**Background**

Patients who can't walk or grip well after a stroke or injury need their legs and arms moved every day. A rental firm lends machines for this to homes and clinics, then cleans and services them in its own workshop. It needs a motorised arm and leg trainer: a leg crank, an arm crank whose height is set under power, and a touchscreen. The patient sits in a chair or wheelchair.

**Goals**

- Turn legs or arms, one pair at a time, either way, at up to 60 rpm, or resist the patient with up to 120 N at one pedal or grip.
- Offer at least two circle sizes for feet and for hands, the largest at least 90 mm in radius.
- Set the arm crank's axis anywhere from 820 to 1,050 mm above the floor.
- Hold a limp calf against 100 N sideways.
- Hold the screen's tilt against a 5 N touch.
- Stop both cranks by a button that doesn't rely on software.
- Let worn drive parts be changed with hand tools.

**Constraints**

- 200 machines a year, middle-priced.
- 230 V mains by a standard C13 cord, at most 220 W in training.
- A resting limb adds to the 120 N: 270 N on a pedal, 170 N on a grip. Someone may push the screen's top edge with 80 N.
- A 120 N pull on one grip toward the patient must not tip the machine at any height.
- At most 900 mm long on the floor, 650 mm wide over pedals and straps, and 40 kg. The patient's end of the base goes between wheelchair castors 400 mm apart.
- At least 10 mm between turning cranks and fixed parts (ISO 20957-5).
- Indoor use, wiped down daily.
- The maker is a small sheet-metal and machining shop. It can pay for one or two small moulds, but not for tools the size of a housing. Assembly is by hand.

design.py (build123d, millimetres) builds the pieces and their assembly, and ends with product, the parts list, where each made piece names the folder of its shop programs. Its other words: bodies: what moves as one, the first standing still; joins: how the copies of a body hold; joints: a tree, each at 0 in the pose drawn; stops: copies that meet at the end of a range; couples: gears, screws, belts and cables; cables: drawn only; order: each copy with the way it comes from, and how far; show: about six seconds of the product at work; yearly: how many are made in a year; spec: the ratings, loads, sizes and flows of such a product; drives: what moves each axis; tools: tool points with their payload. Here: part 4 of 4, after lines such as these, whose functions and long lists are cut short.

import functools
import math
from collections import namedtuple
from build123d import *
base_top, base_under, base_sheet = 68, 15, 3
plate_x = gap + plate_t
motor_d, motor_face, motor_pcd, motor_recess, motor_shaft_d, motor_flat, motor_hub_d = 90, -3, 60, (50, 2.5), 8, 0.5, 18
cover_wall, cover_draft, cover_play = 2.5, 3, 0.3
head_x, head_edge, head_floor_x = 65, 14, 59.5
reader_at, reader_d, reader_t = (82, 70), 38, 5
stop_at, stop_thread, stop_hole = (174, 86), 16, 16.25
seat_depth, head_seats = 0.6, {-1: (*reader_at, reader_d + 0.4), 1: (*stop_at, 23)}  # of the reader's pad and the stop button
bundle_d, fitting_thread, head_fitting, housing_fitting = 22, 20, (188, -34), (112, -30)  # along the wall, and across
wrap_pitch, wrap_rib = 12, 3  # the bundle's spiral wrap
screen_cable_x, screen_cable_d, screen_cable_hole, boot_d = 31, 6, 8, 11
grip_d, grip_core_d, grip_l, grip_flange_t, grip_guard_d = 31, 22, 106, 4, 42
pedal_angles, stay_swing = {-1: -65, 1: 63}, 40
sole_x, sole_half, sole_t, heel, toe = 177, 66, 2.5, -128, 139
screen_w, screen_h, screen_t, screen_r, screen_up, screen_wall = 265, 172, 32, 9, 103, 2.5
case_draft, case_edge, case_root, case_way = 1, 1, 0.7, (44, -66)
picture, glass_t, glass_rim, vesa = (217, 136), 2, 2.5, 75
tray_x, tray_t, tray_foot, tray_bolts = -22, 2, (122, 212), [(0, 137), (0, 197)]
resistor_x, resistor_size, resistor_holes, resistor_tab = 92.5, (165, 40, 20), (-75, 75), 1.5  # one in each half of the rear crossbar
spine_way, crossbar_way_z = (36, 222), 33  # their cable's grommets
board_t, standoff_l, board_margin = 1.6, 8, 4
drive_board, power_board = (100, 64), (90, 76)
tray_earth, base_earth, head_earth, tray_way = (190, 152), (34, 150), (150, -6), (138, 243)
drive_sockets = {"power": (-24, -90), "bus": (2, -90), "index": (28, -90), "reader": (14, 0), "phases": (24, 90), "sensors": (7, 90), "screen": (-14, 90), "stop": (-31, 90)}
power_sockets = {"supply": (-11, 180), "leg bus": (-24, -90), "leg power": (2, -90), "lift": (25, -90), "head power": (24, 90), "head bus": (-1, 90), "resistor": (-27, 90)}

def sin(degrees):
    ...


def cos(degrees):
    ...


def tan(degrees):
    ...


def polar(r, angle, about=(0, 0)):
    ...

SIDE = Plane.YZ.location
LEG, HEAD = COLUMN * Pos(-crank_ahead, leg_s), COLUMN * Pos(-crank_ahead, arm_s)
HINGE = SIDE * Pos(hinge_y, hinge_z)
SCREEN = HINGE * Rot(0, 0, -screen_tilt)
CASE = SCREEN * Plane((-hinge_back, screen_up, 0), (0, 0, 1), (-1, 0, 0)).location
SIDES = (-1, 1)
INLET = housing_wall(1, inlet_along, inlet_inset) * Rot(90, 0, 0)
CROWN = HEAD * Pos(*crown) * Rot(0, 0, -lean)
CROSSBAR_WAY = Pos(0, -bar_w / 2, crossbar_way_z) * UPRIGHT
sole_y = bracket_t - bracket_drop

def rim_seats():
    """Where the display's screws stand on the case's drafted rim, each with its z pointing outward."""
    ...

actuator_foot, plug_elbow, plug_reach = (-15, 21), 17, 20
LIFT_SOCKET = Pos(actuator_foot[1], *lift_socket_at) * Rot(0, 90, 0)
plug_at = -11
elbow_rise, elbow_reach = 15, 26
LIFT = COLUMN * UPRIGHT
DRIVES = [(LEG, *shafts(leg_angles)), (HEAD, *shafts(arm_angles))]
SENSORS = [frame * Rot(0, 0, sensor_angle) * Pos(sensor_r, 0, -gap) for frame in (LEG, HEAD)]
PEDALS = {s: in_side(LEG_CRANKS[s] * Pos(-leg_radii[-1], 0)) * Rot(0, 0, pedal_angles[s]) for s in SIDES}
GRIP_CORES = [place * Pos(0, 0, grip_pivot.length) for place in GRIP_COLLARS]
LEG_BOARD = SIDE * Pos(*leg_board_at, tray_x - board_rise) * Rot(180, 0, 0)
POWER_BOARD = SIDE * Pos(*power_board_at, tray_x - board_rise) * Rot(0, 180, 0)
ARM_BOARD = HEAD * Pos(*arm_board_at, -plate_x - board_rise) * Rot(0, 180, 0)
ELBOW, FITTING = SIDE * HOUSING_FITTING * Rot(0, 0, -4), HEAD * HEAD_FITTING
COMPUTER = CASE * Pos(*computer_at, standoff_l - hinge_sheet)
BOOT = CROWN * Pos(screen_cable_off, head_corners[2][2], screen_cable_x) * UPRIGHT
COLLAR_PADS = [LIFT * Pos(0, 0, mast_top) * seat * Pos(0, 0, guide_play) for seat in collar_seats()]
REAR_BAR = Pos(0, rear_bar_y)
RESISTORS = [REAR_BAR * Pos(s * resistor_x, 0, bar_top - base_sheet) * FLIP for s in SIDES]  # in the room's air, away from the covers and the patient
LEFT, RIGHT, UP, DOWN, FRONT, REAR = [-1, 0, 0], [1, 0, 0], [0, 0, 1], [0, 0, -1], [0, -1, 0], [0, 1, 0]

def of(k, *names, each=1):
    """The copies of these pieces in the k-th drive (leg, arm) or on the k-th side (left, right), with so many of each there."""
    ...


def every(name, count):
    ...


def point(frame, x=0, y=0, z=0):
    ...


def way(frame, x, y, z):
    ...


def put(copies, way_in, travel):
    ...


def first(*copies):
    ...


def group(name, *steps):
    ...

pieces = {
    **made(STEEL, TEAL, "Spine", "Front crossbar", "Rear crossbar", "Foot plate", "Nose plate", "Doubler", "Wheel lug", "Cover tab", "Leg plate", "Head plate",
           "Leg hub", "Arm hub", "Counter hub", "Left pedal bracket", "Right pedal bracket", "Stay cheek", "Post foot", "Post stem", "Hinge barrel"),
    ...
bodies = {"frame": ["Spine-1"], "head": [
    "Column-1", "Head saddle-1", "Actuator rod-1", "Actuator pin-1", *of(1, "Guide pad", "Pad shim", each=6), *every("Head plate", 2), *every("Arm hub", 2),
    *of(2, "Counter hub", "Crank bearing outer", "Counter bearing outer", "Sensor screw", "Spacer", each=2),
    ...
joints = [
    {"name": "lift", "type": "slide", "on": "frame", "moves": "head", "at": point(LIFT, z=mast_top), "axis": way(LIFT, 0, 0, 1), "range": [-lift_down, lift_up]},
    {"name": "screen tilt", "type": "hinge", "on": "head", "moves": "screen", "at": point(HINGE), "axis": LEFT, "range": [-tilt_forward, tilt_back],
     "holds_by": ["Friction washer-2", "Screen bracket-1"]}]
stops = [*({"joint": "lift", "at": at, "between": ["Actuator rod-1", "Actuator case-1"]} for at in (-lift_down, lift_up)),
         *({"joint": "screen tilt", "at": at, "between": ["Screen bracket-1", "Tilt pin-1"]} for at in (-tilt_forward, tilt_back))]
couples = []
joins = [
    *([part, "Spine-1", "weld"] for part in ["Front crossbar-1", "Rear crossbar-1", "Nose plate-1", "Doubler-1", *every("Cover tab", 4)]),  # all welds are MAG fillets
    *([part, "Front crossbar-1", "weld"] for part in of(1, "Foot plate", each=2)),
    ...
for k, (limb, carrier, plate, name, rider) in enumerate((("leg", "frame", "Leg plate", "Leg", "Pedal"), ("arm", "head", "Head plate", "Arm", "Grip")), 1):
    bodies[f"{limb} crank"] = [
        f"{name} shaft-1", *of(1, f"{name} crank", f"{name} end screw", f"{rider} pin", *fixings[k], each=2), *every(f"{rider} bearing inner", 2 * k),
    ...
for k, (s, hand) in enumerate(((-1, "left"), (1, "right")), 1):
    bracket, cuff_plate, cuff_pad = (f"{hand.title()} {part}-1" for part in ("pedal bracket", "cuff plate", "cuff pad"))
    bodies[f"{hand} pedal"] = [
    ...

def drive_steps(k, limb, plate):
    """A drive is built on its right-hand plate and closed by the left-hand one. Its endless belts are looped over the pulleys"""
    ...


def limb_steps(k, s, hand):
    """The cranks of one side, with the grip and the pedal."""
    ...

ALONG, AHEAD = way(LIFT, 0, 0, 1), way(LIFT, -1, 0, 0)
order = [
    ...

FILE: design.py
    *(put(copy, way(place, 0, 0, 1), 10) for k, place in enumerate(COLLAR_PADS[:3], 1) for copy in of(k, "Pad screw", "Pad nut")),
    put("Actuator washer-1", LEFT, 5), put("Actuator bolt-1", LEFT, 105), put("Actuator washer-2", RIGHT, 25), put("Actuator nut-1", RIGHT, 20),
    put("Actuator plug-1", way(LIFT, 1, 0, 0), 15), put("Head connector-1", way(FITTING, 0, 0, 1), 15), put("Connector nut-2", way(FITTING, 0, 0, -1), 12),
    drive_steps(1, "Leg", "Leg plate"),
    put("@Leg drive", FRONT, 120), put(of(1, "Plate screw", each=2), LEFT, 15), put(of(2, "Plate screw", each=2), RIGHT, 15),
    drive_steps(2, "Arm", "Head plate"),
    put("@Arm drive", ALONG, 40), put(of(1, "Saddle screw", each=2), LEFT, 15), put(of(2, "Saddle screw", each=2), RIGHT, 15),
    group("post", first("Post foot-1"), put("Post stem-1", UP, 10)),
    put("@post", UP, 40), put(of(3, "Plate screw", each=2), LEFT, 15), put(of(4, "Plate screw", each=2), RIGHT, 15),
    put(every("Board pillar", 4) + ["Earth tag-2"], LEFT, 10), put("Earth screw-1", LEFT, 10), put("Drive board-2", LEFT, 10), put(of(3, "Board screw", each=4), LEFT, 10),
    group("tray", first("Tray-1"), put(every("Tray nut", 2), UP, 5), put(every("Standoff", 8), RIGHT, 12), put("Mains inlet-1", way(SIDE * INLET, 0, 0, 1), 50),
          put("Earth stud-1", LEFT, 15), put(["Power supply-1", "Grommet-1", "Earth tag-1"], RIGHT, 50), put(every("Supply screw", 4), LEFT, 10),
          put("Earth nut-1", RIGHT, 10), put(["Drive board-1", "Power board-1"], LEFT, 10), put(every("Board screw", 8), LEFT, 10)),
    put("@tray", REAR, 200), put(every("Tray bolt", 2), DOWN, 60),
    put([*of(1, "Long pillar", each=3), "Long pillar-7"], LEFT, 10), put(of(2, "Long pillar", each=3), RIGHT, 10),
    put("Card reader-1", LEFT, 10), put("Reader screw-1", LEFT, 10),
    # The bundle's leads are plugged into the power board from the open right side.
    group("left lower cover", first("Left lower cover-1"), put("Housing connector-1", way(ELBOW, 0, 0, 1), 15), put("Connector nut-1", way(ELBOW, 0, 0, -1), 12)),
    put("@left lower cover", LEFT, 90), put("Right lower cover-1", RIGHT, 100),
    put(of(1, "Cover washer", each=3), LEFT, 10), put(of(2, "Cover washer", each=3), RIGHT, 10), put(of(1, "Cover screw", each=3), LEFT, 15), put(of(2, "Cover screw", each=3), RIGHT, 15),
    # The head's left cover carries no lead and goes on last, along its own draft under the cap, when the stop button and the screen are plugged into the board.
    group("right head cover", first("Right head cover-1"), put("Stop button-1", RIGHT, 25), put("Stop button nut-1", LEFT, 25), put("Pull label-2", RIGHT, 5)),
    put("@right head cover", RIGHT, 110), put(of(4, "Cover screw", each=3), RIGHT, 15),
    put("Head cap-1", UP, 55), put("Cable boot-1", UP, 10), put("Hinge barrel-1", UP, 30), put("Friction washer-1", LEFT, 5), put("Friction washer-2", RIGHT, 5),
    group("screen", first("Screen case-1"), put(every("Case insert", 4), way(CASE, 0, 0, -1), 10), put(["Touch glass-1", "Display-1"], way(CASE, 0, 0, 1), 15),
          *(put(f"Display screw-{k}", way(CASE * seat, 0, 0, 1), 8) for k, seat in enumerate(rim_seats(), 1)),
          group("computer", first("Screen bracket-1"), put(every("Computer standoff", 4), way(CASE, 0, 0, -1), 10), put("Computer-1", way(CASE, 0, 0, 1), 10),
                put(every("Computer screw", 4), way(CASE, 0, 0, 1), 10)),
          put("@computer", way(CASE, 0, 0, -1), 20), put(every("Case screw", 4), way(CASE, 0, 0, -1), 12)),
    put("@screen", way(SCREEN, 0, 1, 0), 50), put("Tilt pin-1", RIGHT, 25), put("Hinge bolt-1", LEFT, 65), put("Disc spring-1", RIGHT, 20), put("Disc spring-2", RIGHT, 20), put("Hinge nut-1", RIGHT, 20),
    group("left head cover", first("Left head cover-1"), put("Reader pad-1", LEFT, 5), put("Pull label-1", LEFT, 5)),
    put("@left head cover", way(CROWN, 0, -tan(cover_draft + 0.5), -1), 100), put(of(3, "Cover screw", each=3), LEFT, 15),
    *limb_steps(1, -1, "Left"), *limb_steps(2, 1, "Right"), put("Mains plug-1", way(SIDE * INLET, 0, 0, 1), 25)]


def via(body, frame, at, heading):
    size = math.hypot(*heading)
    return [body, point(frame, *at), way(frame, *(v / size for v in heading))]


def socket_at(size, along, facing_angle):
    """Where a socket's mouth lies on its board's edge."""
    return (along, sin(facing_angle) * size[1] / 2) if facing_angle % 180 else (cos(facing_angle) * size[0] / 2, along)


def plugged(board, name, leaving=1):
    """A cable's end in a socket; -1 if the cable arrives there."""
    body, frame, size, sockets = {"leg": ("frame", LEG_BOARD, drive_board, drive_sockets), "arm": ("head", ARM_BOARD, drive_board, drive_sockets),
                                  "power": ("frame", POWER_BOARD, power_board, power_sockets)}[board]
    angle = sockets[name][1]
    return via(body, frame, (*polar(-2, angle, socket_at(size, *sockets[name])), board_t + 3.5), (*polar(leaving, angle), 0))


def low(y, z, x, *heading):
    return via("frame", SIDE, (y, z, x), heading)


def high(r, w, x, *heading):
    return via("head", HEAD, (r, w, x), heading)


def at_motor(k, angle, x):
    frame, _, motor, _ = DRIVES[k]
    return via(("frame", "head")[k], frame, (*polar(motor_d / 2, angle, motor), x), (*polar(-1, angle), 0))


def cable(d, colour, *through):
    return {"d": d, "finish": f"{colour} rubber", "through": list(through)}


def wrapped(*through):
    """The bundle from the frame to the head, and the rib that its spiral wrap winds round it. Its last span moves with the lift"""
    path = Edge.make_spline([Vector(v[1]) for v in through], [Vector(v[2]) for v in through])
    fixed, quarters = path.param_at_point(through[-2][1]), round(4 * path.length / wrap_pitch)
    r, rib = (bundle_d - wrap_rib) / 2, []
    for k in range(quarters + 1):
        along = path % (k / quarters)
        turn = Plane(path @ (k / quarters), along.cross(Vector(1, 0, 0)), along).location * Rot(0, 0, 90 * k)
        rib.append(via("frame" if k / quarters < fixed else "head", turn, (r, 0, 0), (0, 2 * math.pi * r, wrap_pitch)))
    core = [via("frame", Location(), path @ (fixed * k / 20), path % (fixed * k / 20)) for k in range(21)]
    return cable(2 * r, "black", *core, through[-1]), cable(wrap_rib, "black", *rib)


#   230 V, 1 A: cord -> inlet (filter, two fuses, two-pole switch) -> supply; earth from the inlet to a stud on the tray, and from there
#   to a stud on the base and, through the bundle, to the head. The coat is masked under each tag and under the mast's flange.
#   24 V, 1 A: supply -> power board "supply" -> 2 A fuse. It feeds the logic of all boards, the stop button and, by the arm board's "screen", the computer.
#   STOP, 24 V, 0.4 A: stop button (arm board "stop") -> the arm's gate drivers and, by "bus" and the brake resistors' thermal switches, the stop relay's coil,
#   the motor rail's precharge and, through the height interlock, the leg's gate drivers. The button so stops the cranks in two ways, neither by software.
#   Motor rail, 24 V, 10 A: supply -> 12 A fuse -> 16 A stop relay -> blocking diodes. The relay closes only on a precharged rail, and only if its contact was seen open.
#   Leg motor and arm motor, 10 A peak, one at a time and never with the lift: drive board "phases", whose current is measured twice and both ways, driving and braking.
#   At 11.2 A, which is 20 N m and 660 N in the slow belt, a latch shuts the bridge without software; the power board drops the relay if a drive board falls silent.
#   Hall sensors, encoder and thermistor: "sensors"; index sensor: "index"; 5 V from that board.
#   Lift actuator, 3 A, and its potentiometer, 5 V: power board "lift", which measures its current and reverses it at 150 N over the running load going up.
#   The actuator can't pull: the head comes down by its own 112 N, against 76 N of friction in the guide at most. Where it meets a limb, the nut leaves the rod
#   and the anti-trap switch stops the motor; the head can then be lifted off by hand, with or without power.
#   Brake resistors, in parallel, 5.6 A, and their thermal switches, in series: power board "resistor". Card reader, 5 V: arm board "reader".
#   RS-485 joins the computer and all three boards. The crank motors brake electrically, and the lift's screw locks itself.
#   The two drive boards are alike, so the leg board's "stop", "screen" and "reader" sockets stay empty.
# Heat: the two brake resistors, 200 W together, lie outside, under the rear crossbar, which no plastic touches. They settle at 72 C with the 56 W of full load at 60 rpm,
# and take the 131 W of 14 N m at full speed for 7 minutes; then, as with a stuck chopper, their switches drop the relay at 80 C.
# A motor loses 19 W at 14 N m, into the steel plate that it lies on, and its thermistor lowers the torque from 80 C; the supply loses 15 W into its tray and the base.
cables = [
    cable(7, "black", via("frame", SIDE * INLET, (plug_at, 0, 42), (0, 0, 1)), low(385, 92, 12, 1, -0.7, 0.2), low(480, 5, 55, 1, -0.05, 0.3), low(620, 3.5, 70, 1, 0, -0.4)),
    cable(5, "grey", via("frame", SIDE * INLET, (0, 0, -42), (0, 0, -1)), low(183, 94, 2, -0.5, -0.8, 0.3), low(165, 83, 8, -1, 0, 0.2), low(132, 96, 10, -1, 0.6, 0)),
    cable(2.5, "#9bb82e", via("frame", SIDE * INLET, (16, 6, -42), (0, 0, -1)), low(178, 128, -11, 0, 1, -0.4), low(tray_earth[0] - 3, tray_earth[1] - 3, tray_x + 3.5, 1, 1, 0)),
    cable(2.5, "#9bb82e", low(tray_earth[0] + 3, tray_earth[1] - 3, tray_x + 3.5, 0.3, -1, 0.6), low(186, 138, 16, -0.3, -0.6, 1), low(176, 92, 34, -0.5, -1, 0),
          low(base_earth[1] + 4, base_top + 1.5, base_earth[0], -1, -0.2, 0)),
    cable(5, "red", low(tray_way[0], 206, 4, 0, 1, 0), low(*tray_way, tray_x + 4, 0, 0, -1), low(*tray_way, tray_x - 1, 0, 0, -1), plugged("power", "supply", -1)),
    cable(6, "red", plugged("power", "leg power"), plugged("leg", "power", -1)),
    cable(5, "grey", plugged("power", "leg bus"), plugged("leg", "bus", -1)),
    cable(5, "red", plugged("power", "resistor"), low(100, 314, -9, 0, 0, 1), low(112, 276, 24, 0.5, -1, 0.3), low(170, 170, 38, 0.5, -1, 0), low(212, 100, 38, 0.45, -1, 0),
          low(spine_way[1], base_top + 4, spine_way[0], 0, -1, 0), low(spine_way[1], base_top - 6, spine_way[0], 0, -1, 0),
          *(via("frame", REAR_BAR * CROSSBAR_WAY, (0, 0, z), (0, 0, 1)) for z in (-4, base_sheet + 3))),
    *(cable(4, "red", via("frame", REAR_BAR * CROSSBAR_WAY, (0, 0, base_sheet + 3), (0, 0, 1)), via("frame", place, (s * (15 - resistor_size[0] / 2), 0, 15), (s, 0, 0)))
      for s, place in zip(SIDES, RESISTORS)),
    cable(5, "black", plugged("power", "lift"), via("frame", LIFT * LIFT_SOCKET, (-plug_reach, 0, plug_elbow), (1, 0, 0))),
    cable(6, "black", plugged("leg", "phases"), low(138, 83, -38, -1, 0, -0.3), low(70, 84, -54, -1, 0, 0), low(5, 108, -53, -1, 0.8, 0), low(-48, 144, -36, -0.5, 0.2, 0.9), at_motor(0, -15, 12)),
    cable(4, "grey", plugged("leg", "sensors"), low(124, 92, -38, -1, 0, -0.3), low(60, 122, -53, -1, 0.5, 0), low(-10, 150, -52, -1, 0.2, 0), low(-52, 160, -35, -0.5, 0, 0.9), at_motor(0, 5, 12)),
    cable(2.5, "grey", plugged("leg", "index"), low(140, 196, -42, -1, 0.2, -0.2), low(30, 215, -45, -1, 0.6, 0), low(-70, 330, -43.5, -0.6, 1, 0), low(-112, 392, -43.5, -1, 0.5, 0), low(-152, 378, -43.5, -0.1, -1, 0),
          via("frame", SENSORS[0], (0, 0, 0), (0, 0, 1))),
    cable(7, "red", plugged("power", "head power"), low(10, 365, -31, -0.7, 1, 0), low(-36, 430, -30, -0.3, 1, 0), via("frame", ELBOW, (-3, 0, -10), (0, 0, 1))),
    cable(5, "grey", plugged("power", "head bus"), low(30, 360, -22, -0.8, 1, 0.2), low(-42, 434, -21, -0.3, 1, 0), via("frame", ELBOW, (3, -4, -10), (0, 0, 1))),
    cable(2.5, "#9bb82e", low(tray_earth[0] - 2, tray_earth[1] + 4, tray_x + 3.5, -0.2, 1, 0), low(180, 196, -10, -0.1, 1, 0.2), low(172, 226, -8, -0.7, 1, 0), low(146, 252, -8, -0.8, 1, 0), low(-40, 448, -14, -0.6, 1, 0),
          via("frame", ELBOW, (5, 4, -10), (0, 0, 1))),

    # the spiral-wrapped bundle, whose loop gives the lift its slack
    *wrapped(via("frame", ELBOW, (-elbow_reach, 0, elbow_rise), (-1, 0, 0)), low(90, 385, -30, 0.62, -0.78, 0), low(170, 322, -30, 1, -0.1, 0), low(224, 388, -30, -0.1, 1, 0),
             low(172, 486, -32, -0.62, 0.78, 0), low(32, 655, -34, -0.62, 0.78, 0), low(-88, 812, -34, -0.52, 0.85, 0), via("head", FITTING, (0, 0, 10), (0, 0, -1))),
    cable(7, "red", via("head", FITTING, (3, 0, -10), (0, 0, -1)), plugged("arm", "power", -1)),
    cable(5, "grey", via("head", FITTING, (-4, 0, -10), (0, 0, -1)), high(181, -9, -44, -0.2, 1, -0.6), plugged("arm", "bus", -1)),
    cable(2.5, "#9bb82e", via("head", FITTING, (-2, -6, -10), (0, 0, -1)), high(176, -13, -42, -1, 0.6, 0), high(head_earth[0] + 4, head_earth[1], -plate_x - 1.5, -1, 0.3, 0)),
    cable(6, "black", plugged("arm", "phases"), high(163, 97, -37, 0.4, 0.1, 1), at_motor(1, 122, 8)),
    cable(4, "grey", plugged("arm", "sensors"), high(172, 88, -37, 0.2, 0, 1), at_motor(1, 108, 8)),
    cable(2.5, "grey", plugged("arm", "index"), high(130, -2, -50, -1, 0, 0), high(40, 32, -50, -1, 0.2, 0), high(-12, 36, -48, -1, -0.5, 0), via("head", SENSORS[1], (0, 0, 0), (0, 0, 1))),
    cable(3, "grey", plugged("arm", "reader"), high(reader_at[0] + reader_d / 2, reader_at[1], cover_wall - reader_t / 2 - head_floor_x, -1, 0, 0)),
    *(cable(1.5, "yellow", plugged("arm", "stop"), high(196, 90 + k, -48, -1, 0.2, 0), high(178, 90 + k, -34, 0, 0, 1), high(stop_at[0], stop_at[1] + 2 * k, head_x - seat_depth - 22, 0, 0, 1)) for k in (-2, 2)),
    cable(screen_cable_d, "#3a3a3c", plugged("arm", "screen"), high(176, 102, -34, -0.2, 0.2, 1), via("head", CROWN, (-31, 16, 12), (0.55, 0.1, 0.8)), via("head", CROWN, (-6, 22, 30), (1, 0.35, 0.1)),
          via("head", BOOT, (0, 0, -4), (0, 0, 1)), via("head", BOOT, (0, 0, 8), (0, 0, 1)), via("head", HINGE, (13, 5, screen_cable_x + 1), (0, 1, 0.15)),
          via("screen", CASE, (*case_way, screen_wall / 2), (0.15, 0.4, 1)), via("screen", CASE, (54, -36, 17), (0, 1, 0)), via("screen", COMPUTER, (28, 0, 5), (-1, 0.3, 0))),
    cable(1, "#c98a2e", via("screen", COMPUTER, (20, 10, board_t + 0.5), (1, 0, 0.2)), via("screen", CASE, (65, 0, screen_t - glass_t - 5.5), (1, 0, 0.1)))]

# Limits that are kept by the lift's potentiometer:
#   Under lift +72 a grip can meet a cuff at its slot's end. A comparator on the power board, not software, feeds the leg drive only over +100, where they pass at 28
#   whatever the cuff's setting and wherever the arm cranks stand. Lower down the arms train alone, with the feet on the floor.
#   A pull toward the patient at the arm cranks' axle lifts the rear feet at 192 N with the lift low, 154 as drawn and 122 at the top, and at the top of a grip's circle at 167, 137 and 110.
#   One-handed training, and the torque at which a spasm stops the drive, are so held to 13.5, 11 and 9 N m.
working_tilt = 25  # of the pedals, toe up
level = {f"{hand} pedal": working_tilt - pedal_angles[s] for s, hand in ((-1, "left"), (1, "right"))}
product = {
    "name": "Motorised arm and leg trainer", "yearly": 200, "pieces": pieces, "bodies": bodies, "joins": joins, "joints": joints, "stops": stops, "couples": couples,
    "drives": [  # 14.1 to 1 at 92%: 14 N m at the motor's 8 A, 17 at the board's 10 A
        *({"joint": f"{limb} crank", "by": of(k, "Motor stator", "Motor rotor"), "rated": 14, "peak": 17, "speed": 640} for k, limb in ((1, "leg"), (2, "arm"))),
        {"joint": "lift", "by": ["Actuator case-1", "Actuator rod-1"], "rated": 800, "peak": 1000, "speed": 15, "brake": True}],  # a self-locking screw
    "tools": [{"on": "Grip sleeve-1", "at": point(GRIP_CORES[0], z=grip_l / 2), "payload_kg": 12},
              {"on": "Foot shell-1", "at": point(PEDALS[-1], z=-sole_x), "payload_kg": 12}],
    "order": order, "cables": cables,
    "show": [
        {"move": {**level, "left stay": stay_swing, "right stay": -stay_swing, "lift": 120, "screen tilt": 12}, "seconds": 1.2},
        {"move": {"leg crank": -720, **{name: angle + 720 for name, angle in level.items()}}, "seconds": 2.4, "steady": True},
        {"move": {"arm crank": -720, "left grip": 720, "right grip": 720}, "seconds": 2.4, "steady": True},
        {"move": {"lift": 180, "screen tilt": 0}, "seconds": 1.2}],
    "spec": {"grams": 35000, "volts": 230, "watts": 220, "loads": [  # the rated 120 N with a resting leg or arm, the same toward the patient, and a push on the screen
        {"on": "Foot shell-1", "newtons": 270, "way": way(PEDALS[-1], 0, -1, 0), "at": point(PEDALS[-1], y=sole_y + sole_t, z=-sole_x)},
        {"on": "Grip core-1", "newtons": 170, "way": DOWN, "at": point(GRIP_CORES[0], z=grip_l / 2)},
        {"on": "Grip core-1", "newtons": 120, "way": FRONT, "at": point(GRIP_CORES[0], z=grip_l / 2)},
        {"on": "Screen case-1", "newtons": 80, "way": way(CASE, 0, 0, -1), "at": point(CASE, y=screen_h / 2 - 2, z=screen_t)}]},
}
